A firm that rents out laboratory instruments by the week or month needs a benchtop microplate luminometer with two reagent injectors. Its customers count the faint light of reactions in plates. Some reactions flash within a second, so one reagent must go in while its well is being counted; the other goes in shortly before. A PC runs the instrument.

Every few weeks the users are strangers to it. They spill, push and leave reagent to dry, and they work in lit rooms. Between hires one technician cleans the unit and sends it out again. Users must see their reagent levels, and a spill must not end a hire.

It is a premium product, but repairs must be cheap. The maker assembles and tests in house. It has the usual instrument suppliers for castings, electronics, extrusions, machining, mouldings, optics, printed parts, rubber, sheet metal and springs.

| Need | Target or limit |
|---|---|
| Volume | 200 a year |
| Plates | ANSI/SLAS, 127.76 x 85.48 x 14.35 mm, 96 or 384 wells, 0.15 kg filled |
| Size, closed | 450 wide, 460 deep, 300 mm high |
| Height while loading | 600 mm, under a shelf |
| Mass | 25 kg |
| Reagent vials | 28 x 55 and 42.5 x 73 mm |
| Dose | 10 to 100 µl, within 5%; 100 µl in 0.5 s |
| Reading | 96 wells at 1 s each in 3 minutes |
| Light | no rise in count when the room lights go on |
| Plate temperature | 37 °C |
| Spill under the reading point | 80 ml caught, removed without tools |
| Life | 100,000 plate loadings |
| Supply | 110 to 240 V mains, 108 W for the internal loads |
| Safety | IEC 61010-1 |

# The design

**What has to move, and what must stay dark**

The hard requirement is counting single photons in a lit room while liquid is being shot at the same spot. Either the detector travels over the plate or the plate travels under the detector. A moving detector drags its high voltage and two fluid lines about, and needs a sliding light seal. A moving plate needs more floor: for wells spread over 103.5 x 67.5 mm it sweeps 231 x 153 mm. The 450 mm width limit allows that, so the plate moves and everything delicate stands still.

That gives two storeys. Below is a dark chamber, 343 x 364 mm inside, with the stage. Above it is a stainless deck with detector, vials and pumps, and behind a bulkhead the electronics. Two bays on the left stay blank.

For loading I could lift a lid over the chamber, but the reagents would stand on it and its long seal would be disturbed with every plate. Instead the stage's front-to-back axis doubles as a drawer. It travels 140 mm out from its parked place, which puts the plate's rear edge 2.3 mm ahead of the hood's handle, so the plate lifts straight up.

**The stage**

The cross slide runs 150 mm on two size 9 ball guides, the drawer 290 mm on one of size 12. Each has a NEMA 17 stepper with a 20-tooth pulley and a 2 mm pitch belt, so 40 mm a turn. At speed the motor gives 0.16 N m / 6.37 mm = 25 N. Both slides weigh about 1.6 kg together, so 2 m/s² takes 3.2 N. A 9 mm step then lasts 2√(0.009/2) = 0.13 s.

The drawer also opens the door. A separate door motor would be one more thing to fail. Two magnet pairs of 2.7 N hold the door 39.5 mm above its hinge, and the carrier pushes 24.5 mm above it: 5.4 x 39.5 / 24.5 = 8.7 N. The springs' 50 N mm add 2 N. That leaves more than half of the 25 N.

Someone will lean on the open drawer. 50 N on its front edge, 165 mm from the guide block's middle, makes 8.3 N m, and the block bears about 36. The carrier runs only 0.7 mm above the mouth's sill, which catches a harder push.

**Light and liquid at one point**

A bare 28.5 mm tube would have to stay over 20 mm above the plate to leave the jets a path, and its glass would sit in the spray. I use an 8 mm silica rod with its face 7.15 mm above the plate. From a matt source on the axis it takes sin²(29°), about 24%, much as the bare tube would. But its face can be wiped, and the tube sits 45 mm higher.

The jets come in at 30°. One passes 0.8 mm under the rod's edge and meets the well being read. The other enters 18 mm ahead of it, two wells earlier. Two more seats are plugged.

A floating acetal mask rides on the plate and closes off the wells around. It sits in a steel plate held by four magnets, so it pulls off by hand.

**Dosing**

A peristaltic pump pulses and its tube wears, which is poor for 10 µl. A 500 µl syringe with a 4.6 mm bore gives 16.6 µl per mm. One motor step on a 2 mm lead is 0.01 mm, or 0.17 µl. At 20 mm/s, 100 µl takes 6 mm and 0.3 s.

The lead screw pushes 0.065 x 2π x 0.3 / 0.002 = 61 N at that speed. The plunger stands 73 mm in front of the screw, so a 120 N peak puts 8.8 N m on the guide block, which bears 18.6. On a clogged jet those 120 N make 120 / 16.6 = 7.2 MPa, which could burst the glass. The motor current must be cut until a stall stays within the syringe's and valve's rated pressure, and the speed tested there. A three-way plug valve switches each syringe between vial and jet.

**Making the chamber dark**

A folded sheet box would need its corners sealed and has no flat seats for guides. A casting needs a pattern and then the same machining. At 200 a year I mill the chamber from aluminium plate, anodised black: an 8 mm stage plate (3 kg), 12 mm side walls that take M4 threads in their edges, and 8 mm end walls.

The deck is 2 mm stainless, screwed only along its sides. Its front and rear edges would bow off the seal, so each has a 12 mm folded lip. Soft foam, 3 mm in a 2 mm gap, seals all four walls. The door closes on a foam ring squeezed from 1.5 to 1 mm. O-rings seal the detector's joints.

Cables enter the chamber through two threaded bushes filled with black resin. A flat cable rolls on the floor to the cross slide, and part of it rolls on to the drawer's heater. Switches on the door and on the service hatch lie in series and cut the tube's voltage, because room light on a live tube would spoil it.

**Housing and hard use**

Shell, cover and rear panel are 2 mm powder-coated steel, laser-cut and folded; that thickness takes a flush M4 head. Their cut edges would cut hands, so they are rounded before coating. The shell's full-depth U would foul the press brake, so its left leg is welded from two pieces. A clear acrylic hood shows the vials and keeps hands off the glass syringes. It will scratch, so it comes off with two screws.

In the left side a hatch on two thumb screws carries a spill tray, 217 x 93 x 6 mm inside, or 121 ml, with a felt pad. Its 100 x 64 mm opening lets a hand reach the mask, the rod's face and the jets.

I buy motors, guides, belts, tube, socket, syringes, valves, supply and filtered inlet. An earthed guard separates the mains wires from all other leads. A heater on a motor's driver would run without its thermistor, so heaters, stage motors and plunger motors each need their own plug type, which the model doesn't set yet.

**Assembly and service**

The stage is built up on its plate, then the walls with the door, then the deck. Bulkhead, guard, detector and pumps follow, then boards, rear panel and housing. Mask and tray then go in through the hatch, and vials, tubes and hood come last. A pump comes out by two screws from the front once its tubes and leads are off.

**Check against the brief**

Eight changes are not in the model that follows yet, and all of them hold up its release: the lower motor current called for under Dosing, the plug types, and the smaller mask, the upper heaters' thermistor wires, the carrier's pan, the deck's seals, the door springs and the drawer's interlock called for below.

- Plates: both formats fit and every well is reached. For 96 wells the target is met. For 384 it is missed: the mask's 6 mm aperture reaches 0.75 mm past the line between wells, so neighbours leak in. A smaller mask would have to be made and tried.
- Taller plates: the mask floats up to 17 mm, but the reading jet clips its aperture above about 16.2 mm.
- Size: met, 388.6 of 450 mm over the hood's pivots, 410 of 460 deep, 256 of 300 high.
- Height while loading: met, about 510 of 600 mm with the hood up.
- Mass: met, 22 of 25 kg.
- Vials: met, each strapped to a leaning holder.
- Dose: 100 µl in 0.3 s by calculation, but at a motor current that can't stay; to be tested at the lower one. One step is 1.7% of 10 µl; the 5% is to be tested.
- Reading: counts and steps take 96 x 1 + 95 x 0.13 = 108 s. At 100 µl a well a stroke of 499 µl holds four doses, so 23 refills of 1.7 s add 39 s, and the column changes about 16 s. That makes 163 s of the 180 if the plungers keep their 20 mm/s at the lower current. The 17 s left must also cover the stage's settling after each step, so a full plate is to be timed.
- Light: to be tested.
- 37 °C: heaters of 48 W lie under and over the plate; to be tested. The upper two share a lead of only two wires, which leaves their thermistors unconnected. It needs two more, through the bush as well, for one thermistor; both foils lie on one aluminium plate.
- Spill: met with the stage at the right and the drawer at the back, clear of both jets: 121 ml, less some 25 of felt fibre, for 80. Missed during a reading: plate and carrier stand under the jets, and for seven of the twelve columns the beam too, so liquid wets them first. The carrier needs a lift-out pan that holds 80 ml and stays under both jets at every well; its size, and the drawer travel it costs, have to be worked out. A vial spilt on the deck can run in under the boards and down to the lamps: the bulkhead's foot and the deck's front edge need seals.
- Life: to be tested. The door springs reach about 1,050 MPa when open, near the limit for this many cycles, so they need more turns.
- Supply: met for the mains, 100 to 240 V. It gives 24 V x 4.5 A = 108 W; whether the loads stay within that isn't shown until the draw of motors, fan and electronics is added to the heaters' 48 W.
- IEC 61010-1: to be tested. There is no stop button; the inlet switch cuts everything.
- Repairs: cost not shown; part prices and working time have to be added up.
- PC: linked by USB; to be tested with its software.

Other weak spots: only the controller keeps the drawer in until the cross slide is home. That stays open: an interlock in hardware has to be designed. Two leads of the same kind can still be swapped, and so can those of fan and switches; only the label on each lead tells them apart, so these too need keyed plugs.

design.py (build123d, millimetres) builds the pieces and their assembly, and ends with product, the parts list, where each made piece names the folder of its shop programs. Its other words: bodies: what moves as one, the first standing still; joins: how the copies of a body hold; joints: a tree, each at 0 in the pose drawn; holds_by: the pair that keeps a setting, or hand, or load; stops: copies that meet at the end of a range; couples: gears, screws, belts and cables; followers: pushed along until they touch; springs: their two ends; cables: drawn only; order: each copy with the way it comes from, and how far; show: about six seconds of the product at work; in_place: wound, tied or threaded where it sits; yearly: how many are made in a year; spec: the ratings, loads, sizes and flows of such a product; aside: pushed off its place meanwhile; drives: what moves each axis; tools: tool points with their payload. Part 1 of 4:

FILE: design.py
"""Microplate luminometer with two reagent injectors.

Chassis pieces are drawn about the instrument's datum (front face, middle, bench); those of the
stage, the detector, a pump and a bottle holder about the datum of their own group.
"""
from math import acos, asin, atan2, cos, degrees, hypot, radians, sin, sqrt, tan

from build123d import *


UP, DOWN, FRONT, BACK, LEFT, RIGHT = (0, 0, 1), (0, 0, -1), (0, -1, 0), (0, 1, 0), (-1, 0, 0), (1, 0, 0)
SIDES = (-1, 1)
STANDING, HANGING = (Align.CENTER, Align.CENTER, Align.MIN), (Align.CENTER, Align.CENTER, Align.MAX)
PORT = 6.35  # 1/4-28 flat-bottom fluid port
PITCH = {3: 0.5, 4: 0.7, 5: 0.5, PORT: 0.907}
CORE = {3: 2.5, 4: 3.3, 5: 4.5, PORT: 5.45}
CLEARANCE = {3: 3.4, 4: 4.5}
SUNK_HEAD = 2.24  # ISO 10642 head, in diameters
FLUSH_HEAD, SMALL_FLUSH_HEAD = 7.5, 5.6  # DIN 965 M4 and M3 heads
CLINCH = {"Clinch nut": (5.4, 7.9, 2, 4), "Small clinch nut": (4.2, 6.3, 1.5, 3)}  # self-clinching: hole, body, height, thread
PRESS = 0.04  # interference in a reamed seat; half of it under 10 across


def seats(facing, *points):
    """Places of fasteners: z points out of the work."""
    return [Location(Plane(origin=p, z_dir=facing)) for p in points]


def within(place, spots):
    return [place * s for s in spots]


def on_each(places, spots):
    return [p * s for p in places for s in spots]


def lifted(spots, by):
    return [s * Pos(0, 0, by) for s in spots]


def on_side(side, spots):
    return [s for s in spots if s.position.X * side > 0]


def behind(spots, by):
    """The same places on the far side of the work."""
    return [s * Rot(180, 0, 0) for s in lifted(spots, -by)]


def polar(r, angles, z=0):
    return [(r * cos(radians(a)), r * sin(radians(a)), z) for a in angles]


# ---- Housing
WIDTH, DEPTH, FOOT_H, DECK_Z, TOP_Z = 372, 390, 10, 102, 249
SHEET, BEND_R, PLAY = 2, 2, 0.2
HALF = WIDTH / 2
INNER, REAR_Y = HALF - SHEET, DEPTH - SHEET
HOUSING_PLAY = 0.5  # a side, for the coat and two bends' scatter
LANDING, LANDING_D = 0.4, 18  # pads and nuts stand proud only under the side screws, where the legs can spring
WING_HOLE, NUT_MOUTH, RIVET_HEAD, RIVET_L, RIVET_PLAIN = 6, 5, 7, 8, 3
CLIP_NUT = (12, 12, 3.5)  # width, throat and barrel
CHASSIS, CHASSIS_FRONT = INNER - HOUSING_PLAY, SHEET + HOUSING_PLAY
COVER_Y, BULKHEAD_Y, WING_Y, FLANGE_Y = 228, 233, 320, 252
SIDE_SCREW_Y, SIDE_SCREW_Z, COVER_SCREW_Z = (49, 103, 282, 336), 57, 136
LAMP_X, LAMP_Z, LAMP_PITCH, LAMP_D = -172.5, 57, 14.5, 5
BAY_X, BAY_Z, BAY_W, BAY_H = (74, 143), 175.5, 64, 128
BAY_SCREW = (20.5, 57)
BAY_WINDOW = ((-28, 19, 123, 222), (-27, 17, 200, 229.5))  # for the drive and its motors: left, right, bottom, top

# ---- Dark chamber
FLOOR_T, SIDE_T, END_T, FRONT_WALL_Y = 8, 12, 8, 8
FLOOR_Z, WALL_Z = FOOT_H + FLOOR_T, DECK_Z - SHEET
CHAMBER_FRONT, CHAMBER_REAR, WALL_X = FRONT_WALL_Y + END_T, REAR_Y - END_T, CHASSIS - SIDE_T / 2
FOAM, FOAM_GAP, SEAL_W, REBATE = 1.5, 1, 2, 3
DECK_FOAM, DECK_GAP, DECK_LIP = 3, 2, 12
DOWEL_D, DOWEL_L, DATUM_D, DATUM_L = 5, 12, 3, 8
BUSH_D, BUSH_PITCH, BUSH_BORE, BUSH_L, BUSH_NUT, BUSH_WASHER, BUSH_GAP = 20, 1.5, 15, 8, (26, 6), 1.2, 1  # feed-through
WIRE_D, LAMP_LEAD_D, MOTOR_LEAD_D, PLUG_D = 1.1, 2, 4, 8
RIBBON_T, RIBBON_PITCH, RIBBON_WAYS = 0.8, 0.9, 10  # high-flex flat cable
TWIN_STEP = 0.8 * WIRE_D
FEEDS = {  # each lead's bush and place in it, and its wires: their number, diameter and step
    "upper heater": (0, (3.5, 0), 2, WIRE_D, TWIN_STEP), "door": (0, (-3.5, 0), 2, WIRE_D, TWIN_STEP), "lamps": (0, (0, 3.5), 1, LAMP_LEAD_D, 0),
    "cross motor": (1, (-3, 3), 1, MOTOR_LEAD_D, 0), "cross home": (1, (3, -3), 2, WIRE_D, TWIN_STEP), "flat cable": (1, (0, 0), RIBBON_WAYS, RIBBON_T, RIBBON_PITCH)}
CLIP_W, CLIP_H, CLIP_WAY = 12, 7, 3.75  # cable clip, and the middle of its opening
FLOOR_LEAD_Y, FRONT_LEAD_Y, MOTOR_LEAD_Z, WALL_LEAD_Z = 289, 34, 72, 90

# ---- Service hatch in the left side, with the spill tray
HATCH_Y, HATCH_W, HATCH_H, HATCH_R = 138, 100, 64, 6.2  # the opening takes a hand
HATCH_Z, HATCH_PANEL, HATCH_SEAL, HATCH_SCREW = FLOOR_Z + HATCH_H / 2, (140, 80), (2, 6), 61
TRAY_L, TRAY_W, TRAY_H, TRAY_FLOOR, TRAY_WALL, TRAY_END, TRAY_R, PAD_T = 232, HATCH_W - 1, 8, 2, 3, 12, 9, 5

# ---- Door
DOOR_X, BEZEL_Z, BEZEL_W, BEZEL_H, BEZEL_R, BEZEL_Y, BEZEL_EDGE = 64.5, 59, 188, 56, 4, -1.5, 1
DOOR_W, DOOR_BOTTOM, DOOR_TOP, DOOR_Y, DOOR_GAP = 178, 35, 82.5, -1, 0.4
DOOR_BACK = DOOR_Y + SHEET
RIM_Y = DOOR_BACK + FOAM_GAP
MOUTH_W, MOUTH_BOTTOM, MOUTH_TOP = 170, 46.3, 74
BEZEL_SPIGOT = 184  # the flange laps the wall's window all round
HINGE_Y, HINGE_Z, HINGE_D, HINGE_L, LUG, LUG_X = 4, 39.5, 3, 30, 3, 84
TROUGH_Y, TROUGH_BOTTOM, TROUGH_TOP = 9.5, 32.5, 44
CAM_X, CAM_W, CAM_Y, CAM_ANGLE = (-69.5, 65.5), 6, 10, 20
CAM_FOOT, CAM_KNEE, CAM_TOP = 47, 64, 68
CAM_FOOT_Y = CAM_Y - (CAM_KNEE - CAM_FOOT) * tan(radians(CAM_ANGLE))
DOOR_PAD_X, DOOR_PAD = 40, (8, 4)
BEZEL_FLANGE = 3
COIL_WIRE, COIL_R, COIL_TURNS, COIL_PITCH, COIL_END = 0.9, 2.5, 14, 1, 79.5
COIL_LEGS = (9, 4)  # in the sill, on the door
COIL_L = (COIL_TURNS + 0.25) * COIL_PITCH
COIL_X = (-COIL_END, COIL_END - COIL_L)
DOOR_SWITCH, BARREL_L = (-78, DOOR_BACK + 0.5, 78.5), 20
MAGNET_X, MAGNET_Z, MAGNET_D, MAGNET_T = 64, 79, 5, 2
STRIKE_Y, MAGNET_GAP = RIM_Y - PLAY, 1

# ---- Plate stage
LOAD_X, PARK_Y = 62, 80
CROSS_TRAVEL, DRAWER_OUT, DRAWER_IN, OVERRUN = 150, 140, 150, 2
GUIDE_9 = dict(w=9, h=6.5, pitch=20, sunk=3.5, block=(40, 20, 10), steel=29.9, under=2, holes=(16, 15), thread=3)  # MGN9H
GUIDE_12 = dict(w=12, h=8, pitch=25, sunk=4.5, block=(45.4, 27, 13), steel=32.4, under=3, holes=(20, 20), thread=3.5)  # MGN12H
CROSS_RAIL_Y, CROSS_RAIL_L, CROSS_BLOCK_X = (76, 270), 200, 104
CROSS_RAIL_X = CROSS_BLOCK_X - CROSS_TRAVEL / 2
BEAM_Z, BEAM_T = FLOOR_Z + GUIDE_9["block"][2], 6
BEAM_TOP = BEAM_Z + BEAM_T
CARRIER_Z = BEAM_TOP + GUIDE_12["block"][2]
TAIL_X, TAIL_Y, TAIL_T = 64, 113, 8  # guide block, from the middle of the plate
RAIL_X, RAIL_L = LOAD_X + TAIL_X, 340
RAIL_Y = PARK_Y + TAIL_Y + (DRAWER_IN - DRAWER_OUT) / 2
MOTOR_W, MOTOR_L, MOTOR_HOLES, MOTOR_PILOT, SHAFT_D = 42, 34, 31, 22, 5  # NEMA 17 face
MOTOR_Z, BRACKET_WEB, BRACKET_FOOT, BRACKET_SLOT = 26, -26, -45, (-38, 12)
PULLEY_TEETH, BELT_PITCH, PULLEY_D, PULLEY_RIM = 20, 2, 12.2, 16  # GT2
BELT_Z, BELT_W, BELT_T, CROSS_SPAN, DRAWER_SPAN = 2, 6, 1.4, 305, 328
BELT_RUN, CLAMP_SCREW, CLAMP_L, CLAMP_SLOT, IDLER_H = (PULLEY_D + BELT_T) / 2, 12, 16, 0.8, 9.5
UNDER_HEAD = 3.5  # metal under a sunk screw head
CROSS_MOTOR, DRAWER_MOTOR, CLAMP_Y = (-145, 312), (96, 356), 107
BUFFER_D, SWITCH_L, SWITCH_HOLE, SWITCH_STEP = 8, 23, 16, 5
SWITCH_GAP, SWITCH_LAP = 0.5, 5  # at the end of its travel a guide block's steel body has passed the switch's axis by this lap
RIBBON_CLAMP, RIBBON_SCREW = (8, 24, 2.5), 8.5
CROSS_LOOP_Y, CROSS_LOOP_X, FLOOR_RIBBON_Y = 215, (-20, 54), 245  # lane, fixed and moving clamp
DRAWER_LOOP_X, DRAWER_LOOP_Y, BEAM_LEAD_X = 74, (135, 56.5), (56, 64)  # lane, the clamps on the beam and on the carrier
HEATER_Z, SPACER_L, WASHER_T, FOIL_T = 4.5, 18, 0.5, 0.4
LOWER_PLATE, LOWER_FOIL = (114, 72), (90, 60)  # in the carrier
UPPER_PLATE, UPPER_FOIL, FOIL_X = (-105, 105, -78, 146), (60, 150), 70  # about the optical axis, over all places of the plate that is read

# ---- Carrier and microplate (ANSI/SLAS 1 to 4)
PLATE_L, PLATE_W, PLATE_H, WELL_PITCH = 127.76, 85.48, 14.35, 9
POCKET_L, POCKET_W, SEAT_Z = 128.5, 86.2, 9
CARRIER_LEFT, CARRIER_RIGHT, CARRIER_HALF, APRON_X = -72, 73, 52, 86
BAR_Z, SIDE_RAIL_Z, POST_Z, POST, REAR_POST, NOSE = 11, 16, 19, (19, 15), (36, 50), (9, 2)
PLATE_R, RELIEF_R, FUNNEL_Z, FUNNEL_R, FUNNEL_ANGLE = 3.2, 3, 13, 2, 30
POCKET = (-PLATE_L / 2, POCKET_L - PLATE_L / 2, -PLATE_W / 2, POCKET_W - PLATE_W / 2)  # the plate lies against the left and front walls
FINGER_AT, FINGER_Z, FINGER_T, FINGER_W, FINGER_PIN, FINGER_SHOULDER = (44, 68), SEAT_Z + 0.3, 4.4, 8, 4, 6
FINGER_TAIL, FINGER_ANGLE, FINGER_KNOB, FINGER_SHUT, FINGER_OPEN = 48, 13, 5.3, 4, 10
PULL_X, PULL_Y, PULL_D, PULL_WIRE, ANCHOR_D = 69.5, (-26, 41), 4, 0.5, 5  # the finger's spring, from its anchor to its eye
EYE_W, EYE_T, EYE_HOLE = 5, 1.6, 2  # the hook, 3 inside, goes round 1.5 by 1.6
PULL_Z, PULL_L = FINGER_Z + FINGER_T / 2, PULL_Y[1] - PULL_Y[0] - (EYE_W + ANCHOR_D) / 2

# ---- Detector
AXIS_X, AXIS_Y = -5, 148
CAN_D, CAN_BORE, CAN_Z, CAN_TOP, CAN_FLOOR = 92, 77, 176, 237.5, 3
GROOVE_Z, GROOVE_W, GROOVE_D, LID_SCREW_R = (184, 195, 209, 228), 1, 91, 42
BRIDGE_W, BRIDGE_END, BRIDGE_R = 56, 81.5, 5
ARM_W, ARM_T, ARM_NOSE, PILLAR_Y, PILLAR_T = 60, 6, 51, 116, 20
ARM_Z, NECK_PLATE_T = CAN_Z - ARM_T, 4
NECK_D, NECK_Z, NECK_BORE, NECK_FLOOR = 40, 119, 33, 121
NECK_SPIGOT, NECK_PILOT, NECK_FLANGE, SPIGOT_L, LID_SPIGOT_L = 30, 38, 46, 6, 5
NECK_RING_Z, CAN_RING_Z, LID_RING_Z = NECK_Z - 3.5, CAN_Z + 1.7, CAN_TOP - LID_SPIGOT_L / 2
GLANDS = {1.5: (1.15, 2), 2: (1.5, 2.7)}  # depth and width of an O-ring's groove, by its cord
COLLAR_RIM, COLLAR_DRUM, COLLAR_BOSS, RIM_T, DRUM_Z, EAR_R, EAR_D = 71, 66, 42, 2.5, 109, 38.5, 8
COLLAR_BODY, COLLAR_Z, RIM_GROOVE = 62, 76, 6
AIM_Z, TIP_TILT, TIP_SEAT, TIP_HEAD, EARLY_Y = 68.5, 30, 44, 15, -18
TIP_BORE, TIP_THREAD, LANCE_BORE, LANCE_DEPTH = 10, 8.5, 3.2, 38
GUIDE_D, GUIDE_Z, GUIDE_L, WINDOW_D, FERRULE_D, FERRULE_T = 8, 77.5, 40, 20, 24, 2.5  # the jets pass 0.8 under the rod's edge
GUIDE_SEAT = NECK_Z - SPIGOT_L - 2 * PLAY - FERRULE_T
MASK_D, MASK_FLANGE, MASK_Z, MASK_T, MASK_FLOAT, APERTURE = 26, 31, 69.5, 1.5, 3.5, 6  # for plates 13.5 to 17 high
MASK_NOSE, MASK_RAMP, MASK_THROAT, MASK_LAND = 13, 30, 19, 1
MASK_SPRING_D, MASK_SPRING_L, MASK_SPRING_R, MASK_WIRE, MASK_SPRING_GRIP = 4, 9.5, 12.5, 0.3, 0.8
MASK_TAB, MASK_PIN_OUT, ACETAL_PRESS = (44, 20), 1.8, 0.1
PMT_D, PMT_Z, PMT_L, SOCKET_L, SHIELD_L, DISC_D, BOARD_T = 28.5, 122.8, 43, 14, 58, 75, 1.6
PMT_PINS, PMT_PIN_L, TUBE_SPRING_D, TUBE_SPRING_L, TUBE_WIRE = 19, 6, 12, 20, 1
PMT_TOP, SOCKET_TOP = PMT_Z + PMT_L, PMT_Z + PMT_L + SOCKET_L
SIGNAL_Z = CAN_Z + CAN_FLOOR + SPACER_L
SUPPLY_Z = SIGNAL_Z + BOARD_T + SPACER_L
CAN_LEAD_Z, CAN_LEAD_D, CAN_PLUG_D = 210, 3.5, 16  # the lead's 6-way PH plug, 13.8 x 4.5, passes the hole

# ---- Syringe pump
VALVE_SHIFT, VALVE_Z, VALVE_D, VALVE_L, VALVE_SCREW, PORT_ANGLE, VALVE_TURN = 5, 216, 28, 20, 10.5, 40, 120
FACE_T, FACE_RECESS, SYRINGE_Y, STROKE, SYRINGE_BORE = 10, 2, -19, 30, 4.6
FACE_Y = FACE_RECESS - FACE_T
FACE_PANELS = {0.5: (-19, 29, 124, 187), 1: (6, 24, 146, 180)}  # by depth: left, right, bottom, top
PIN_Z, PIN_D, PIN_SPIGOT, PIN_SPIGOT_L, BUTTON_D, GLAND_Z = 136, 8, 6, 11, 5, 171.5
BUTTON_FLOOR, BUTTON_WAIST, DOG_D = 2.2, 3.8, 2  # the button stands on a floor below the pin's axis, and the thumb screw's dog enters its groove
FRAME_Z, FRAME_H, FRAME_L, FRAME_W, FRAME_WALL = 123.3, 80, 80, 44, 4
PUMP_RAIL_L, SCREW_Y, SCREW_D, LEAD, LIFT_MOTOR_L = 70, 54, 6, 2, 25
SLIDER_Z, SLIDER_H, SLIDER_W, SLIDER_FRONT, SLIDER_BASE, SLIDER_BOSS, UPRIGHT_T = 129, 38, 24, 6, 8, (9, 14, 13), 27.5
NUT_Z, NUT_D, NUT_FLANGE, NUT_L = 161, 9, 20, 12
FRAME_TOP, FRAME_MIDDLE, SLIDER_TOP = FRAME_Z + FRAME_H, FRAME_Z + FRAME_H / 2, SLIDER_Z + SLIDER_H
FRAME_WINDOW, RAIL_SEAT_CUT = (22, 71, 8.2), 0.5  # the cut cleans up the section's wall, which strays by 0.35
RAIL_SEAT_Y = FRAME_L - FRAME_WALL + RAIL_SEAT_CUT
SLIDER_BACK = RAIL_SEAT_Y - GUIDE_9["block"][2]
BEARING_SEAT = 8.99  # N7 for a 684 bearing
SUCTION_D, DELIVERY_D, FITTING_H = 3, 2.2, 5

# ---- Hood
HOOD_HALF, HOOD_T, CHEEK_T, HOOD_Y, HOOD_END, HOOD_CORNER = 187.5, 4, 5, -3, 235, 10
ROOF_R, CROWN_Y, CROWN_Z, ROOF_START = 640, 190, 255, 16
PIVOT_Y, PIVOT_Z, PIVOT_D, PIVOT_WASHER, PIVOT_PLAY = 306, 183, 7, 14, 0.3
PIVOT_HEAD, PIVOT_HEAD_T = 10, 1.5  # it takes an M4 countersink and laps the cheek
PIVOT_L = HOOD_HALF + CHEEK_T + PIVOT_PLAY + PIVOT_HEAD_T - HALF
HANDLE_L, HANDLE_W, HANDLE_H, HANDLE_Z, HANDLE_SCREW = 158, 12, 8, 109, 59

# ---- Bottle holders
HOLDER_AT, HOLDER_TURN = ((42.5, 50.5), (116, 60.5)), -26
HOLDER_T, HOLDER_W, HOLDER_L, HOLDER_FOOT, HOLDER_LIP, LEAN = 2, 60, 124, 76, 29, 29
SLOT_W, SLOT_FROM, SLOT_TO, NOTCH_U, NOTCH_FIRST, NOTCH_PITCH = 10, 19, 111, 26, 62.5, 15.5
CORD_D, BOTTLE_TOP = 5, 109
LIP_R, MOUTH_R, SLIT_W, GROMMET_D, GROMMET_RIM, GROMMET_SLOT = 3, 1, 3.5, 5.5, (8, 1.5), (10, 24)
SMALL_BOTTLE, LARGE_BOTTLE = (28, 55), (42.5, 73)

# ---- Electrics
BOARD_AT, BOARD_L, BOARD_W = (78, 352, DECK_Z + SPACER_L), 188, 68
BOARD_HOLES = [(x, y, 0) for x in (-89, 0, 89) for y in (-29, 23)]
SOCKETS = {"cross motor": (-74, -28), "drawer motor": (-54, -28), "plunger 2": (-34, -28), "valve 2": (-14, -28), "plunger 1": (14, -28), "valve 1": (34, -28), "detector": (64, -28),
           "supply": (-77, 27), "lower heater": (-63, 27), "upper heater": (-47, 27), "fan": (-34, 27), "door": (-23, 27), "cross home": (-12, 27),
           "drawer home": (11, 27), "home 2": (22, 27), "home 1": (33, 27), "lamps": (45, 27)}
USB_X = 70
LAMP_BOARD_X, LAMP_BOARD_L, LAMP_BOARD_H, LAMP_HOLES, LAMP_SOCKET = -165, 28, 46, [(6, -18, 0), (6, 18, 0)], (9, 0)
MAIN_SOCKET, LINK_SOCKET, HV_SOCKET, ANODE_SOCKET, LEVEL_TRIMMER, DISC_NOTCH = (0, 20), (21, -2), (-21, -2), (-11, 3), (1, -11), 16
PSU_AT, PSU_SIZE = (-72, 178), (97, 129, 30)
INLET_AT, INLET_CUT, FAN_AT, FAN_W, FAN_T, EARTH_AT = (-148, 156), (28, 48), (100, 200), 60, 15, (-148, 118)
BOND_AT, STRAP_AT, LUG_T = (-158, 352), (-55, 275), 0.8
GUARD_X, GUARD_Y, GUARD_END, GUARD_TOP, GUARD_FOOT = (-179, -66), 326, 356, 186, (-150, -80, 345)
GUARD_CLIP_X, GUARD_CLIP_Z, MAINS_CLIP = -80, (146, 162, 178), (-116, 136)

# ---- Places of groups
HERE = Location()
DOOR = Pos(DOOR_X, 0, 0)
CARRIER = Pos(LOAD_X, PARK_Y, CARRIER_Z)
DETECTOR = Pos(AXIS_X, AXIS_Y, 0)
CROSS_DRIVE = Pos(*CROSS_MOTOR, FLOOR_Z) * Rot(0, 0, -90)
DRAWER_DRIVE = Pos(*DRAWER_MOTOR, BEAM_TOP)
DRIVES = (CROSS_DRIVE, DRAWER_DRIVE)
IDLERS = [CROSS_DRIVE * Pos(0, CROSS_SPAN, 0), DRAWER_DRIVE * Pos(0, -DRAWER_SPAN, 0)]
CLAMPS = [Pos(CROSS_BLOCK_X, CROSS_MOTOR[1], FLOOR_Z) * Rot(0, 0, -90), Pos(DRAWER_MOTOR[0], PARK_Y + CLAMP_Y, BEAM_TOP)]
CROSS_RAILS = [Pos(CROSS_RAIL_X, y, FLOOR_Z) for y in CROSS_RAIL_Y]
CROSS_BLOCKS = [Pos(CROSS_BLOCK_X, y, FLOOR_Z) for y in CROSS_RAIL_Y]
DRAWER_RAIL = Pos(RAIL_X, RAIL_Y, BEAM_TOP) * Rot(0, 0, 90)
DRAWER_BLOCK = Pos(RAIL_X, PARK_Y + TAIL_Y, BEAM_TOP) * Rot(0, 0, 90)
CROSS_BUFFERS = [Pos(CROSS_RAIL_X + s * ((CROSS_TRAVEL + GUIDE_9["block"][0] + BUFFER_D) / 2 + OVERRUN), CROSS_RAIL_Y[1] + 9.5, FLOOR_Z) for s in SIDES]
DRAWER_BUFFERS = [Pos(RAIL_X + 11, RAIL_Y + s * ((DRAWER_OUT + DRAWER_IN + GUIDE_12["block"][0] + BUFFER_D) / 2 + OVERRUN), BEAM_TOP) for s in SIDES]
HOME_SWITCHES = [block * Pos(travel + guide["steel"] / 2 - SWITCH_LAP, -guide["block"][1] / 2 - SWITCH_GAP, 0) * Rot(0, 0, -90)
                 for block, guide, travel in ((CROSS_BLOCKS[1], GUIDE_9, 0), (DRAWER_BLOCK, GUIDE_12, DRAWER_IN))]
FINGER = Pos(*FINGER_AT, TAIL_T)
RIBBON_CLAMPS = [Pos(CROSS_LOOP_X[0], CROSS_LOOP_Y, FLOOR_Z), Pos(CROSS_LOOP_X[1], CROSS_LOOP_Y, BEAM_TOP),
                 Pos(DRAWER_LOOP_X, DRAWER_LOOP_Y[0], BEAM_TOP) * Rot(0, 0, 90), Pos(DRAWER_LOOP_X, PARK_Y + DRAWER_LOOP_Y[1], CARRIER_Z + HEATER_Z) * Rot(0, 0, 90)]
HATCH = Pos(-CHASSIS - FOAM_GAP, HATCH_Y, HATCH_Z)  # the middle of its inner face
TRAY = HATCH * Pos(0, 0, -HATCH_H / 2)
LOWER_HEATER, UPPER_HEATER = CARRIER * Pos(0, 0, HEATER_Z + WASHER_T), DETECTOR * Pos(0, 0, WALL_Z - SPACER_L)
BAYS = [Pos(s * x, BULKHEAD_Y, 0) for s in SIDES for x in BAY_X]
PUMPS = [Pos(x - VALVE_SHIFT, BULKHEAD_Y, 0) for x in reversed(BAY_X)]
TIPS = [Pos(0, y, AIM_Z) * Rot(0, s * TIP_TILT, 0) * Pos(0, 0, TIP_SEAT) for s in (1, -1) for y in (0, EARLY_Y)]
PUMP_RAIL, PUMP_BLOCK = (Location(Plane((0, RAIL_SEAT_Y, z), UP, FRONT)) for z in (FRAME_MIDDLE, FRAME_MIDDLE - STROKE / 2))
PUMP_SWITCH = Location(Plane((0, SLIDER_BACK - UPRIGHT_T - SWITCH_GAP, FRAME_TOP - FRAME_WALL), FRONT, DOWN))
PORTS = [Pos(0, SYRINGE_Y, VALVE_Z) * Rot(0, s * PORT_ANGLE, 0) * Pos(0, 0, VALVE_D / 2) for s in SIDES]
HOLDERS = [Pos(x, y, DECK_Z) * Rot(0, 0, HOLDER_TURN) for x, y in HOLDER_AT]
SLOPE = Rot(-LEAN, 0, 0)  # z runs up the holder's face, which looks to -y
BOARD = Pos(*BOARD_AT)
LAMP_BOARD = Pos(LAMP_BOARD_X, FRONT_WALL_Y - 0.5, LAMP_Z) * Rot(90, 0, 0)
PSU, INLET, FAN = (Pos(x, y, z) * Rot(90, 0, 0) for (x, z), y in ((PSU_AT, REAR_Y), (INLET_AT, DEPTH), (FAN_AT, REAR_Y)))

# ---- Places of fasteners
FOOT_SEATS = seats(DOWN, *[(s * 150, y, FOOT_H) for s in SIDES for y in (40, 365)])
WALL_SEATS = seats(DOWN, *[(s * WALL_X, y, FOOT_H) for s in SIDES for y in (60, 198, 336)])
SILL_SEATS = seats(DOWN, *[(s * 100, y, FOOT_H) for y in (FRONT_WALL_Y + END_T / 2, REAR_Y - END_T / 2) for s in SIDES])
DOWEL_SEATS = seats(DOWN, *[(s * WALL_X, y, FLOOR_Z) for s in SIDES for y in (36, 360)])
FRONT_SEATS, END_SEATS = (seats(way, *[(s * WALL_X, y, z) for s in SIDES for z in (26, 91)]) for way, y in ((FRONT, FRONT_WALL_Y), (BACK, REAR_Y)))
DECK_SEATS = seats(UP, *[(s * WALL_X, y, DECK_Z) for s in SIDES for y in (47, 227, 360)])
SHELL_SEATS = [p for s in SIDES for p in seats((s, 0, 0), *[(s * HALF, y, SIDE_SCREW_Z) for y in SIDE_SCREW_Y if s > 0 or abs(y - HATCH_Y) > HATCH_PANEL[0] / 2])]
COVER_SEATS = [p for y in SIDE_SCREW_Y[2:] for s in SIDES for p in seats((s, 0, 0), (s * HALF, y, COVER_SCREW_Z))]
PIVOT_SEATS = [p for s in SIDES for p in seats((s, 0, 0), (s * HALF, PIVOT_Y, PIVOT_Z))]
PANEL_SEATS = seats(BACK, *[(s * 140, DEPTH, z) for s in SIDES for z in (35, 80)])
FLANGE_SEATS = seats(UP, *[(s * x, FLANGE_Y - 7, DECK_Z + SHEET) for s in SIDES for x in (50, 160)])
BAY_SEATS = seats(FRONT, *[(s * BAY_SCREW[0], 0, BAY_Z + s * BAY_SCREW[1]) for s in SIDES])
BEZEL_SEATS = seats(FRONT, *[(s * 80, FRONT_WALL_Y - BEZEL_FLANGE, BEZEL_Z + t * 33) for s in SIDES for t in SIDES])
HINGE_SEATS = [p for s in SIDES for p in seats((s, 0, 0), (s * BEZEL_W / 2, HINGE_Y, HINGE_Z))]
HANDLE_SEATS = seats(BACK, *[(s * HANDLE_SCREW, HOOD_Y + HOOD_T, HANDLE_Z) for s in SIDES])
MAGNET_SEATS = seats(FRONT, *[(s * MAGNET_X, STRIKE_Y + MAGNET_GAP, MAGNET_Z) for s in SIDES])
STRIKE_SEATS = behind(MAGNET_SEATS, -MAGNET_GAP)
BUSH_SEATS = seats(UP, (-141, 306, DECK_Z), (-105, 306, DECK_Z))
PLUG_SEAT, CAN_PLUG_SEAT = seats(BACK, (-135, CHAMBER_FRONT, LAMP_Z), (0, CAN_D / 2, CAN_LEAD_Z))
CROSS_RAIL_SEATS = [r * Pos(x * GUIDE_9["pitch"], 0, GUIDE_9["h"] - GUIDE_9["sunk"]) for r in CROSS_RAILS for x in (-4.5, -1.5, 1.5, 4.5)]
DRAWER_RAIL_SEATS = [DRAWER_RAIL * Pos(x * GUIDE_12["pitch"], 0, GUIDE_12["h"] - GUIDE_12["sunk"]) for x in (-6.5, -4.5, -1.5, 1.5, 4.5, 6.5)]
BEAM_SEATS = [b * Pos(0, 0, GUIDE_9["block"][2] + UNDER_HEAD) * p for b in CROSS_BLOCKS for p in GridLocations(*GUIDE_9["holes"], 2, 2)]
TAIL_SEATS = [Pos(TAIL_X, TAIL_Y, TAIL_T - 3) * p for p in GridLocations(*GUIDE_12["holes"], 2, 2)]
CLAMP_HOLES = [(CLAMP_SCREW, s * 4) for s in SIDES]
CLAMP_SEATS = [c * Pos(x, y, z + UNDER_HEAD) for c, z in zip(CLAMPS, (BEAM_Z - FLOOR_Z, CARRIER_Z - BEAM_TOP)) for x, y in CLAMP_HOLES]
BRACKET_SEATS = seats(UP, *[(BRACKET_SLOT[0], s * BRACKET_SLOT[1], SHEET) for s in SIDES])
MOTOR_SEATS = [p * Rot(180, 0, 0) for p in GridLocations(MOTOR_HOLES, MOTOR_HOLES, 2, 2)]
SWITCH_SEAT = Pos(SWITCH_HOLE, 0, SWITCH_STEP)
ANCHOR_SEAT = Pos(PULL_X, PULL_Y[0], SEAT_Z)
RIBBON_SEATS = on_each(RIBBON_CLAMPS, [Pos(0, s * RIBBON_SCREW, RIBBON_CLAMP[2]) for s in SIDES])
PUMP_RAIL_SEATS = within(PUMP_RAIL * Pos(0, 0, GUIDE_9["h"] - GUIDE_9["sunk"]), GridLocations(GUIDE_9["pitch"], 0, 4, 1))
SLIDER_SEATS = within(PUMP_BLOCK * Pos(0, 0, GUIDE_9["block"][2] + UPRIGHT_T), GridLocations(*GUIDE_9["holes"], 2, 2))
DATUM_SEATS = {  # the free ends of the pins that rails and blocks are pushed against, and of the finger's stop
    "Stage plate": [r * Pos(s * 80, -(GUIDE_9["w"] + DATUM_D) / 2, 1.5) for r in CROSS_RAILS for s in SIDES],
    "Beam": [*[DRAWER_RAIL * Pos(s * 138, (GUIDE_12["w"] + DATUM_D) / 2, 2) for s in SIDES],
             *behind([CROSS_BLOCKS[1] * Pos(s * 14, (GUIDE_9["block"][1] + DATUM_D) / 2, GUIDE_9["block"][2]) for s in SIDES], 2)],
    "Carrier": [*behind([Pos(TAIL_X + (GUIDE_12["block"][1] + DATUM_D) / 2, TAIL_Y + s * 14, 0) for s in SIDES], 2),
                FINGER * Rot(0, 0, FINGER_ANGLE - FINGER_SHUT) * Pos(34, -3 - DATUM_D / 2, 3.5)],
    "Pump frame": [PUMP_RAIL * Pos(s * 20, -(GUIDE_9["w"] + DATUM_D) / 2, 1.5) for s in SIDES]}
HATCH_SEATS = seats(LEFT, *[(-SHEET, s * HATCH_SCREW, 0) for s in SIDES])
HATCH_SWITCH = HATCH * seats(RIGHT, (SWITCH_GAP, HATCH_SCREW, 30))[0]
TRAY_SEATS = seats(LEFT, *[(-SHEET, s * 35, TRAY_H / 2) for s in SIDES])
LOWER_SEATS = seats(UP, *[(s * 52, t * 28, 0) for s in SIDES for t in SIDES])
UPPER_SEATS = seats(DOWN, *[(s * 75, y, 0) for s in SIDES for y in (112, 138)])
EAR_SEATS = seats(UP, *polar(EAR_R, (108, 228, 348), DECK_Z + RIM_T))
MASK_MAGNETS = seats(DOWN, *polar(25, (45, 135, 225, 315), COLLAR_Z))
MASK_PINS = seats(DOWN, *polar(25, (0, 90), COLLAR_Z))
MASK_SPRINGS = seats(UP, *polar(MASK_SPRING_R, (90, 210, 330), COLLAR_Z + MASK_T))
DISC_SEATS = seats(UP, *polar(29, (30, 150, 270)))
LID_SEATS = seats(UP, *polar(LID_SCREW_R, (180, 270, 0), CAN_TOP + SHEET))
NECK_SEATS = seats(UP, *[(s * 22, t * 46, CAN_Z) for s in SIDES for t in SIDES])
ARM_SEATS, PILLAR_SEATS = (seats(way, *[(s * 20, PILLAR_Y, z) for s in SIDES]) for way, z in ((UP, CAN_Z), (DOWN, WALL_Z)))
VALVE_SEATS = seats(FRONT, *[(s * VALVE_SCREW, FACE_Y - VALVE_L + 2, VALVE_Z) for s in SIDES])
ACTUATOR_SEATS = seats(FRONT, *[(0, FACE_Y, VALVE_Z + s * 8.5) for s in SIDES])
FRAME_SEATS = seats(BACK, *[(s * 17, FRAME_WALL, FRAME_MIDDLE + t * 25) for s in SIDES for t in SIDES])
NUT_SEATS = seats(UP, *[(0, SCREW_Y + s * 7, NUT_Z + 3) for s in SIDES])
LIFT_SEATS = [Pos(0, SCREW_Y, FRAME_TOP - FRAME_WALL) * p for p in MOTOR_SEATS]
PIN_SET_SEAT, = seats(DOWN, (0, SLIDER_FRONT + 6, SLIDER_Z))
PSU_SEATS = seats(DOWN, *[(s * 16.5, 13.5, -SHEET) for s in SIDES])
INLET_SEATS = seats(DOWN, *[(s * 20, 0, -3) for s in SIDES])
FAN_SEATS = [Pos(0, 0, FAN_T) * p for p in GridLocations(50, 50, 2, 2)]
EARTH_SEAT, = seats(BACK, (EARTH_AT[0], DEPTH, EARTH_AT[1]))
BOND_SEATS = [Pos(*BOND_AT, DECK_Z) * Rot(0, 0, 90), Pos(*STRAP_AT, DECK_Z) * Rot(0, 0, 90), DETECTOR * Pos(0, PILLAR_Y, CAN_Z) * Rot(0, 0, 90)]
GUARD_SEATS = seats(UP, *[(x, GUARD_FOOT[2] - 7, DECK_Z + SHEET) for x in (GUARD_FOOT[0] + 10, GUARD_FOOT[1] - 10)])
BOARD_SEATS = within(BOARD, seats(UP, *BOARD_HOLES))
RIVET_SEATS = lifted(COVER_SEATS[:2] + PIVOT_SEATS, CHASSIS - HALF)
CLIP_NUT_SEATS = [Location(Plane((s * CHASSIS, SIDE_SCREW_Y[3], COVER_SCREW_Z), BACK, (s, 0, 0))) for s in SIDES]
CLINCH_SEATS = {  # by sheet and nut
    "Deck": {"Small clinch nut": behind(within(DETECTOR, EAR_SEATS), RIM_T + SHEET) + behind(BOARD_SEATS + within(UPPER_HEATER, UPPER_SEATS), SPACER_L + SHEET),
             "Clinch nut": behind(FLANGE_SEATS + GUARD_SEATS, 2 * SHEET) + behind(BOND_SEATS[:2], SHEET)},
    "Bulkhead": {"Small clinch nut": behind(on_each(BAYS, BAY_SEATS), SHEET)},
    "Rear panel": {"Small clinch nut": behind(within(INLET, INLET_SEATS), 3 + SHEET)}}
CLIP_SEATS = {host: [Location(Plane(at, along, facing)) for at, along, facing in clips] for host, clips in {  # the leads run along x
    "Stage plate-1": [((x, y, FLOOR_Z), RIGHT, UP) for y, row in ((FLOOR_LEAD_Y, (-50, 30, 110)), (FLOOR_RIBBON_Y, (-85, -30))) for x in row],
    "Beam-1": [((x, y, BEAM_TOP), BACK, UP) for x, y in zip(BEAM_LEAD_X, (160, 280))],
    "Hatch wall-1": [((SIDE_T - CHASSIS, y, WALL_LEAD_Z), BACK, RIGHT) for y in (60, 160, 260)],
    "Deck-1": [((x, FRONT_LEAD_Y, WALL_Z), RIGHT, DOWN) for x in (-120, -50)],
    "Mains guard-1": [*[((GUARD_CLIP_X, GUARD_Y, z), RIGHT, FRONT) for z in GUARD_CLIP_Z], ((MAINS_CLIP[0], GUARD_Y + SHEET, MAINS_CLIP[1]), RIGHT, BACK)],
    "Stage motor-2": [((DRAWER_MOTOR[0], DRAWER_MOTOR[1] - MOTOR_W / 2, MOTOR_LEAD_Z), RIGHT, FRONT), ((DRAWER_MOTOR[0] + MOTOR_W / 2, DRAWER_MOTOR[1], MOTOR_LEAD_Z), BACK, RIGHT)]}.items()}


# ---- Features that many pieces share

def level(z):
    return Plane.XY.offset(z)


def front_at(y):
    """A sketch plane seen from the front; it extrudes toward the front."""
    return Plane.XZ.offset(-y)


def side_at(x):
    return Plane.YZ.offset(x)


def span(u0, u1, v0, v1, r=0, mode=Mode.ADD):
    """A rectangle by its edges."""
    with Locations(((u0 + u1) / 2, (v0 + v1) / 2)):
        if r:
            RectangleRounded(abs(u1 - u0), abs(v1 - v0), r, mode=mode)
        else:
            Rectangle(abs(u1 - u0), abs(v1 - v0), mode=mode)


def bent(plane, *points, t=SHEET, r=BEND_R):
    """The section of a bent sheet, by its middle line."""
    with BuildSketch(plane) as section:
        with BuildLine():
            FilletPolyline(*points, radius=r + t / 2)
        trace(line_width=t)
    return section.sketch


def turned(*points):
    """Half the section of a round piece, as (radius, z)."""
    with BuildSketch(Plane.XZ) as section:
        with BuildLine():
            Polyline(*points, close=True)
        make_face()
    return section.sketch


def boss(at, d, height):
    with Locations(*at):
        Cylinder(d / 2, height, align=STANDING)


def drill(at, d, depth, below=0):
    with Locations(*[s * Pos(0, 0, -below) for s in at]):
        Cylinder(d / 2, depth, align=HANGING, mode=Mode.SUBTRACT)


def tap_blind(at, size, depth, below=0, spare=3):
    """spare: pitches of core hole under the thread."""
    drill(at, size, depth, below)
    drill(at, CORE[size], depth + spare * PITCH[size], below)


def countersink(at, size, depth, head=None):
    head = head or SUNK_HEAD * size
    drill(at, CLEARANCE[size], depth)
    with Locations(*at):
        Cone(size / 2, head / 2, (head - size) / 2, align=HANGING, mode=Mode.SUBTRACT)


def counterbore(at, depth, above):
    """For an M3 head that bears at the seat."""
    drill(at, CLEARANCE[3], depth)
    drill(at, 6, above, -above)


def clinch_holes(sheet):
    for nut, at in CLINCH_SEATS[sheet].items():
        drill(at, CLINCH[nut][0], SHEET)


def datum_holes(piece):
    for seat in DATUM_SEATS[piece]:
        drill([seat], DATUM_D - PRESS / 2, 2 * DATUM_L)


def ring_groove(bore, cord, z):
    """The section of the groove for an O-ring that seals against this bore."""
    depth, width = GLANDS[cord]
    return turned(*[(bore / 2 - d, z + s * width / 2) for d, s in ((depth, -1), (0, -1), (0, 1), (depth, 1))])


def corners(sketch, *near):
    """The corners of a sketch that lie nearest to these points."""
    return [sketch.vertices().sort_by_distance(p)[0] for p in near]


# ---- Housing

def make_shell():
    x, y = HALF - SHEET / 2, SHEET / 2
    with BuildPart() as shell:  # a U this deep does not clear the brake's ram, so its left leg is welded from two
        extrude(bent(level(FOOT_H), (-x, COVER_Y), (-x, y), (x, y), (x, DEPTH)), amount=DECK_Z - FOOT_H, dir=UP)
        with BuildSketch(front_at(0)):
            with Locations((DOOR_X, BEZEL_Z)):
                RectangleRounded(BEZEL_W + 1, BEZEL_H + 1, BEZEL_R + 0.5)
            with Locations((LAMP_X, LAMP_Z)), GridLocations(0, LAMP_PITCH, 1, 3):
                Circle(LAMP_D / 2)
        extrude(amount=-SHEET, mode=Mode.SUBTRACT)
        with BuildSketch(side_at(-HALF)):  # notch for the hatch
            with Locations((HATCH_Y, FOOT_H)):
                RectangleRounded(HATCH_PANEL[0] + 2 * HOUSING_PLAY, 2 * (HATCH_PANEL[1] + HOUSING_PLAY), 2.5)
        extrude(amount=SHEET, mode=Mode.SUBTRACT)
        countersink(SHELL_SEATS, 4, SHEET, FLUSH_HEAD)
    return shell.part


def make_shell_tail():
    with BuildPart() as tail:
        with BuildSketch(side_at(-HALF)):
            span(COVER_Y, DEPTH, FOOT_H, DECK_Z)
        extrude(amount=SHEET)
        countersink(on_side(-1, SHELL_SEATS)[1:], 4, SHEET, FLUSH_HEAD)
    return tail.part


def make_cover():
    x, z, hem = HALF - SHEET / 2, TOP_Z - SHEET / 2, DECK_Z + 2 * PLAY
    with BuildPart() as cover:
        extrude(bent(front_at(COVER_Y), (-x, hem), (-x, z), (x, z), (x, hem)), amount=DEPTH - COVER_Y, dir=BACK)
        countersink(COVER_SEATS, 4, SHEET, FLUSH_HEAD)
        drill(PIVOT_SEATS, CLEARANCE[4], SHEET)
    return cover.part


def make_rear_panel():  # the cover rests on its top edge, which so carries the open hood
    x, y, flat = CHASSIS - SHEET / 2, DEPTH - SHEET / 2, CHASSIS - SHEET - BEND_R
    low, high, edge = DECK_Z + 1, TOP_Z - SHEET - BEND_R - 1, SIDE_SCREW_Y[3] - CLIP_NUT[1] + HOUSING_PLAY
    with BuildPart() as panel:
        extrude(bent(level(low), (-x, edge), (-x, y), (x, y), (x, edge)), amount=high - low, dir=UP)
        with BuildSketch(front_at(DEPTH)):
            span(-flat, flat, FOOT_H, TOP_Z - SHEET)
            span(-CHASSIS, CHASSIS, FOOT_H, low - SHEET)
        extrude(amount=SHEET)
        with BuildSketch(front_at(DEPTH)):
            with Locations(*[(s * flat, low - SHEET / 2) for s in SIDES]):  # round ends of the bend reliefs
                SlotOverall(2 * SHEET, SHEET)
            with Locations(INLET_AT):  # IEC C14 inlet module
                RectangleRounded(*INLET_CUT, 2)
            with Locations((BOARD_AT[0] + USB_X, BOARD_AT[2] + BOARD_T + 5.5)):  # USB-B plug
                RectangleRounded(14, 13, 1)
            with Locations(FAN_AT, (INLET_AT[0], 214), (20, FAN_AT[1])), GridLocations(0, 7, 1, 7):
                SlotOverall(40, 4)
        extrude(amount=SHEET, mode=Mode.SUBTRACT)
        drill(PANEL_SEATS + [EARTH_SEAT], CLEARANCE[4], SHEET)
        drill(within(PSU, PSU_SEATS) + behind(within(FAN, FAN_SEATS), FAN_T + SHEET), CLEARANCE[3], SHEET)
        drill(CLIP_NUT_SEATS, WING_HOLE, SHEET)
        clinch_holes("Rear panel")
    return panel.part


def make_deck():
    """Its lips keep both free edges straight on the gasket, and the front one hangs before the seal as a light trap."""
    front, rear, z, relief = CHASSIS_FRONT + SHEET / 2, REAR_Y - HOUSING_PLAY - SHEET / 2, DECK_Z - SHEET / 2, BEND_R + SHEET
    with BuildPart() as deck:
        with BuildSketch(level(WALL_Z)):
            span(-CHASSIS, CHASSIS, front + relief, rear - relief)
        extrude(amount=SHEET)
        extrude(bent(side_at(0), (front, DECK_Z - DECK_LIP), (front, z), (front + relief, z)), amount=CHASSIS - BEND_R, both=True)
        extrude(bent(side_at(0), (rear, WALL_Z + DECK_LIP), (rear, z), (rear - relief, z)), amount=CHASSIS - relief - HOUSING_PLAY, both=True)
        drill([DETECTOR * Pos(0, 0, DECK_Z)], COLLAR_BODY + 2 * PLAY, SHEET)
        countersink(DECK_SEATS, 4, SHEET, FLUSH_HEAD)
        drill(within(DETECTOR, PILLAR_SEATS), CLEARANCE[4], SHEET)
        drill(BUSH_SEATS, BUSH_D + PLAY, SHEET)
        clinch_holes("Deck")
    return deck.part

def make_bulkhead():
    x, y, low = CHASSIS - SHEET / 2, BULKHEAD_Y + SHEET / 2, DECK_Z + 2 * PLAY
    tab, root = CHASSIS - 10, DECK_Z + SHEET + BEND_R + 2
    with BuildPart() as bulkhead:
        extrude(bent(level(low), (-x, WING_Y), (-x, y), (x, y), (x, WING_Y)), amount=TOP_Z - SHEET - BEND_R - low, dir=UP)
        with BuildSketch(front_at(BULKHEAD_Y)):
            span(-tab - SHEET, tab + SHEET, DECK_Z, root)
            for bay in BAYS:
                with Locations((bay.position.X, 0)):
                    for window in BAY_WINDOW:
                        span(*window, 0.5)
            span(AXIS_X - ARM_W / 2 - 1, AXIS_X + ARM_W / 2 + 1, ARM_Z - 1, CAN_LEAD_Z + 12, 1)
        extrude(amount=-SHEET, mode=Mode.SUBTRACT)
        extrude(bent(side_at(0), (y, root), (y, DECK_Z + SHEET / 2), (FLANGE_Y, DECK_Z + SHEET / 2)), amount=tab, both=True)
        drill(FLANGE_SEATS, CLEARANCE[4], SHEET)
        drill(RIVET_SEATS, WING_HOLE, SHEET)
        clinch_holes("Bulkhead")
    return bulkhead.part


def make_mains_guard():  # an earthed wall between the mains wiring and the leads of low voltage
    x, y, low = GUARD_X[1] - SHEET / 2, GUARD_Y + SHEET / 2, DECK_Z + 2 * PLAY
    (left, right, toe), root = GUARD_FOOT, DECK_Z + SHEET + BEND_R + 2
    with BuildPart() as guard:
        extrude(bent(level(low), (GUARD_X[0], y), (x, y), (x, GUARD_END)), amount=GUARD_TOP - low, dir=UP)
        with BuildSketch(front_at(GUARD_Y)):
            span(left - SHEET, right + SHEET, DECK_Z, root)
        extrude(amount=-SHEET, mode=Mode.SUBTRACT)
        extrude(bent(side_at(left), (y, root), (y, DECK_Z + SHEET / 2), (toe, DECK_Z + SHEET / 2)), amount=right - left, dir=RIGHT)
        drill(GUARD_SEATS, CLEARANCE[4], SHEET)
    return guard.part


def make_blank():
    with BuildPart() as blank:
        with BuildSketch(front_at(0)):
            with Locations((0, BAY_Z)):
                RectangleRounded(BAY_W, BAY_H, 1)
        extrude(amount=SHEET)
        drill(BAY_SEATS, CLEARANCE[3], SHEET, -SHEET)
    return blank.part


# ---- Hood

def roof(y, inside=0):
    """Height of the roof's arc, or of one that lies so far inside it."""
    return CROWN_Z - ROOF_R + sqrt((ROOF_R - inside) ** 2 - (y - CROWN_Y) ** 2)


def make_hood_sheet():
    middle, wall = HOOD_T / 2, HOOD_Y + HOOD_T / 2
    start = CROWN_Y - (ROOF_R - middle) * sin(radians(ROOF_START))
    knee = roof(start, middle) - (start - wall) * tan(radians(ROOF_START))
    with BuildPart() as sheet:
        with BuildSketch(side_at(0)):
            with BuildLine():
                FilletPolyline((wall, DECK_Z), (wall, knee), (start, roof(start, middle)), radius=HOOD_CORNER - middle)
                ThreePointArc(*[(y, roof(y, middle)) for y in (start, CROWN_Y, HOOD_END)])
            trace(line_width=HOOD_T)
        extrude(amount=HOOD_HALF, both=True)
        drill(HANDLE_SEATS, 4, HOOD_T)
    return sheet.part


def make_cheek():
    nose, tail, sill, proud = HOOD_Y - 1, DEPTH - 3, DECK_Z - 1, -0.5
    with BuildPart() as cheek:
        with BuildSketch(side_at(0)) as outline:
            with BuildLine():
                ThreePointArc(*[(y, roof(y, proud)) for y in (nose, CROWN_Y, tail)])
                Line((tail, roof(tail, proud)), (tail, 159.5))
                under = TangentArc((tail, 159.5), (272, 148), tangent=(-1, 0))
                TangentArc(under @ 1, (225, sill), tangent=under % 1)
                Polyline((225, sill), (nose, sill), (nose, roof(nose, proud)))
            make_face()
            fillet(outline.vertices().sort_by_distance((nose, CROWN_Z))[0], HOOD_CORNER)
            with Locations((PIVOT_Y, PIVOT_Z)):
                Circle((PIVOT_D + PIVOT_PLAY) / 2, mode=Mode.SUBTRACT)
        extrude(amount=CHEEK_T / 2, both=True)
    return cheek.part


def make_handle():
    with BuildPart() as handle:
        with BuildSketch(level(HANDLE_Z)):
            span(-HANDLE_L / 2, HANDLE_L / 2, HOOD_Y - HANDLE_W, HOOD_Y, 1)
        extrude(amount=HANDLE_H / 2, both=True)
        tap_blind(HANDLE_SEATS, 3, 8.5, HOOD_T)
    return handle.part


def make_pivot_bush():
    """It is screwed tight to the housing; the cheek turns on it, between its head and a washer."""
    head, journal, shoulder = PIVOT_HEAD / 2, PIVOT_D / 2, PIVOT_L - PIVOT_HEAD_T
    with BuildPart() as bush:
        revolve(turned((0, 0), (journal - 0.3, 0), (journal, 0.3), (journal, shoulder), (head, shoulder), (head, PIVOT_L - 0.3), (head - 0.3, PIVOT_L), (0, PIVOT_L)))
        countersink([Pos(0, 0, PIVOT_L)], 4, PIVOT_L, FLUSH_HEAD)
    return bush.part


# ---- Dark chamber

def make_stage_plate():
    with BuildPart() as plate:
        with BuildSketch(level(FOOT_H)):
            span(-CHASSIS, CHASSIS, CHASSIS_FRONT, REAR_Y, BEND_R + 1)
        extrude(amount=FLOOR_T)
        datum_holes("Stage plate")
        countersink(WALL_SEATS, 4, FLOOR_T)
        countersink(SILL_SEATS, 3, FLOOR_T)
        drill(DOWEL_SEATS, DOWEL_D - PRESS / 2, FLOOR_T, -FLOOR_T)
        drill(FOOT_SEATS, 4, FLOOR_T)
        drill(within(CROSS_DRIVE, BRACKET_SEATS), 4, FLOOR_T, SHEET)
        for s in CROSS_RAIL_SEATS + CROSS_BUFFERS + [IDLERS[0], HOME_SWITCHES[0] * SWITCH_SEAT] + RIBBON_SEATS[:2]:
            drill([s], 3, FLOOR_T, s.position.Z - FLOOR_Z)
    return plate.part


def make_side_wall(side=1):
    inside = side * (CHASSIS - SIDE_T)
    with BuildPart() as wall:
        with BuildSketch(side_at(inside)):
            span(CHAMBER_FRONT, CHAMBER_REAR, FLOOR_Z, WALL_Z)
        extrude(amount=side * SIDE_T)
        with BuildSketch(level(WALL_Z)):  # rebate for the deck's gasket
            span(inside, inside + side * REBATE, CHAMBER_FRONT, CHAMBER_REAR)
        extrude(amount=-DECK_GAP, mode=Mode.SUBTRACT)
        boss(lifted(on_side(side, SHELL_SEATS), CHASSIS - HALF), LANDING_D, LANDING)
        drill(on_side(side, SHELL_SEATS), 4, HALF - CHASSIS + SIDE_T)
        tap_blind(on_side(side, WALL_SEATS), 4, 9, FLOOR_T)
        tap_blind(on_side(side, FRONT_SEATS + END_SEATS), 4, 9, END_T)
        tap_blind(on_side(side, DECK_SEATS), 4, 9, SHEET)
        drill(on_side(side, DOWEL_SEATS), DOWEL_D + 0.05, 8)
    return wall.part


def make_hatch_wall():
    with BuildPart() as wall:
        add(make_side_wall(-1))
        with BuildSketch(side_at(-CHASSIS)):
            with Locations((HATCH_Y, FLOOR_Z)):
                RectangleRounded(HATCH_W, 2 * HATCH_H, HATCH_R)
        extrude(amount=SIDE_T, mode=Mode.SUBTRACT)
        tap_blind(within(HATCH, HATCH_SEATS), 4, 8.5, SHEET + FOAM_GAP, spare=2)
        drill(behind([HATCH_SWITCH], 0), 5, SIDE_T, FOAM_GAP - SWITCH_GAP)
    return wall.part


def make_front_wall():
    with BuildPart() as wall:
        with BuildSketch(front_at(CHAMBER_FRONT)):
            span(-CHASSIS, CHASSIS, FLOOR_Z, WALL_Z - DECK_GAP)
            with Locations((DOOR_X, BEZEL_Z)):
                RectangleRounded(BEZEL_SPIGOT + 2 * PLAY, BEZEL_H + 2 * PLAY, BEZEL_R + PLAY, mode=Mode.SUBTRACT)
        extrude(amount=END_T)
        countersink(FRONT_SEATS, 4, END_T)
        tap_blind(SILL_SEATS[:2], 3, 9, FLOOR_T)
        drill(within(DOOR, BEZEL_SEATS), 3, END_T, BEZEL_FLANGE)
        drill(within(LAMP_BOARD, seats(UP, *LAMP_HOLES)), 3, END_T, 0.5)
        drill([PLUG_SEAT], PLUG_D, END_T)
    return wall.part


def make_rear_wall():
    with BuildPart() as wall:
        with BuildSketch(front_at(REAR_Y)):
            span(-CHASSIS, CHASSIS, FLOOR_Z, WALL_Z - DECK_GAP)
        extrude(amount=END_T)
        countersink(END_SEATS, 4, END_T)
        tap_blind(SILL_SEATS[2:], 3, 9, FLOOR_T)
        drill(PANEL_SEATS, 4, END_T, SHEET)
    return wall.part


def make_deck_gasket():  # a closed frame on all four walls, of the door's soft foam, squeezed by a third
    inside = CHASSIS - SIDE_T
    with BuildPart() as gasket:
        with BuildSketch():
            span(-inside - REBATE, inside + REBATE, FRONT_WALL_Y, REAR_Y, 1)
            span(1 - inside, inside - 1, CHAMBER_FRONT, CHAMBER_REAR, 1, Mode.SUBTRACT)
        extrude(amount=DECK_FOAM)
    return gasket.part


def make_hatch():
    """It is the front of the spill tray. Two thumb screws free both, and a hand then reaches mask, rod and tips."""
    with BuildPart() as hatch:
        with BuildSketch(side_at(0)):
            RectangleRounded(*HATCH_PANEL, 2)
        extrude(amount=-SHEET)
        drill(HATCH_SEATS, CLEARANCE[4], SHEET)
        countersink(within(HATCH.inverse() * TRAY, TRAY_SEATS), 3, SHEET, SMALL_FLUSH_HEAD)
    return hatch.part


def make_hatch_gasket():  # a closed ring on the wall and the stage plate's edge, of the door's soft foam
    with BuildPart() as gasket:
        with BuildSketch(side_at(0)):
            for margin, mode in zip(reversed(HATCH_SEAL), (Mode.ADD, Mode.SUBTRACT)):
                RectangleRounded(HATCH_W + 2 * margin, HATCH_H + 2 * margin, margin, mode=mode)
        extrude(amount=FOAM)
    return gasket.part


def tray_well(play=0):
    half = TRAY_W / 2 - TRAY_WALL - play
    span(TRAY_END + play, TRAY_L - TRAY_WALL - play, -half, half, TRAY_R - TRAY_WALL - play)


def make_spill_tray():  # it slides on the floor, under the beam, and holds 120 ml
    with BuildPart() as tray:
        with BuildSketch() as outline:
            span(0, TRAY_L, -TRAY_W / 2, TRAY_W / 2)
            fillet(outline.vertices().group_by(Axis.X)[-1], TRAY_R)
        extrude(amount=TRAY_H)
        with BuildSketch(level(TRAY_FLOOR)):
            tray_well()
        extrude(amount=TRAY_H, mode=Mode.SUBTRACT)
        tap_blind(TRAY_SEATS, 3, 7.5, SHEET)
    return tray.part


def make_tray_pad():  # it soaks up both bottles' contents, so that nothing slops as the tray is drawn
    with BuildPart() as pad:
        with BuildSketch(level(TRAY_FLOOR)):
            tray_well(PLAY)
        extrude(amount=PAD_T)
    return pad.part


def make_lower_heater_plate():
    with BuildPart() as plate:
        with BuildSketch():
            RectangleRounded(*LOWER_PLATE, 5)
        extrude(amount=SHEET)
        drill(LOWER_SEATS, CLEARANCE[3], SHEET, -SHEET)
    return plate.part


def make_upper_heater_plate():
    with BuildPart() as plate:
        with BuildSketch():
            span(*UPPER_PLATE, 5)
            Circle(COLLAR_BODY / 2 + 2, mode=Mode.SUBTRACT)
        extrude(amount=-SHEET)
        drill(UPPER_SEATS, CLEARANCE[3], SHEET, -SHEET)
    return plate.part


# ---- Door

def make_bezel(rounded=True):
    recess = DOOR_W / 2 + DOOR_GAP
    with BuildPart() as bezel:
        with BuildSketch(front_at(FRONT_WALL_Y)):
            with Locations((0, BEZEL_Z)):
                RectangleRounded(BEZEL_W, BEZEL_H, BEZEL_R)
        extrude(amount=FRONT_WALL_Y - BEZEL_Y)
        if rounded:
            fillet(bezel.edges().group_by(Axis.Y)[0], BEZEL_EDGE)
        with BuildSketch(front_at(CHAMBER_FRONT)):
            with Locations((0, BEZEL_Z)):
                RectangleRounded(BEZEL_SPIGOT, BEZEL_H, BEZEL_R)
        extrude(amount=END_T)
        with BuildSketch(front_at(FRONT_WALL_Y)):  # flange behind the shell
            with Locations((0, BEZEL_Z)):
                RectangleRounded(BEZEL_W, BEZEL_H + 20, BEZEL_R)
        extrude(amount=BEZEL_FLANGE)
        with BuildSketch(front_at(RIM_Y)):
            span(-recess, recess, TROUGH_BOTTOM, DOOR_TOP + DOOR_GAP, 2.2)
        extrude(amount=RIM_Y - BEZEL_Y, mode=Mode.SUBTRACT)
        with BuildSketch(front_at(TROUGH_Y)):
            span(-recess, recess, TROUGH_BOTTOM, TROUGH_TOP, 2.2)
        extrude(amount=TROUGH_Y - BEZEL_Y, mode=Mode.SUBTRACT)
        with BuildSketch(front_at(CHAMBER_FRONT)):
            span(-MOUTH_W / 2, MOUTH_W / 2, MOUTH_BOTTOM, MOUTH_TOP, 2.2)
        extrude(amount=CHAMBER_FRONT - BEZEL_Y, mode=Mode.SUBTRACT)
        countersink(BEZEL_SEATS, 3, BEZEL_FLANGE)
        drill(lifted(MAGNET_SEATS, MAGNET_GAP), MAGNET_D + 0.1, MAGNET_GAP + MAGNET_T)
        drill(HINGE_SEATS, HINGE_D - PRESS / 2, 6)
        drill(seats(FRONT, (DOOR_SWITCH[0], RIM_Y, DOOR_SWITCH[2])), 5, CHAMBER_FRONT - RIM_Y)
        drill(seats(FRONT, *[(x, TROUGH_Y, HINGE_Z + COIL_R) for x in COIL_X]), 1.5, 4)  # blind, so that no light passes
    return bezel.part
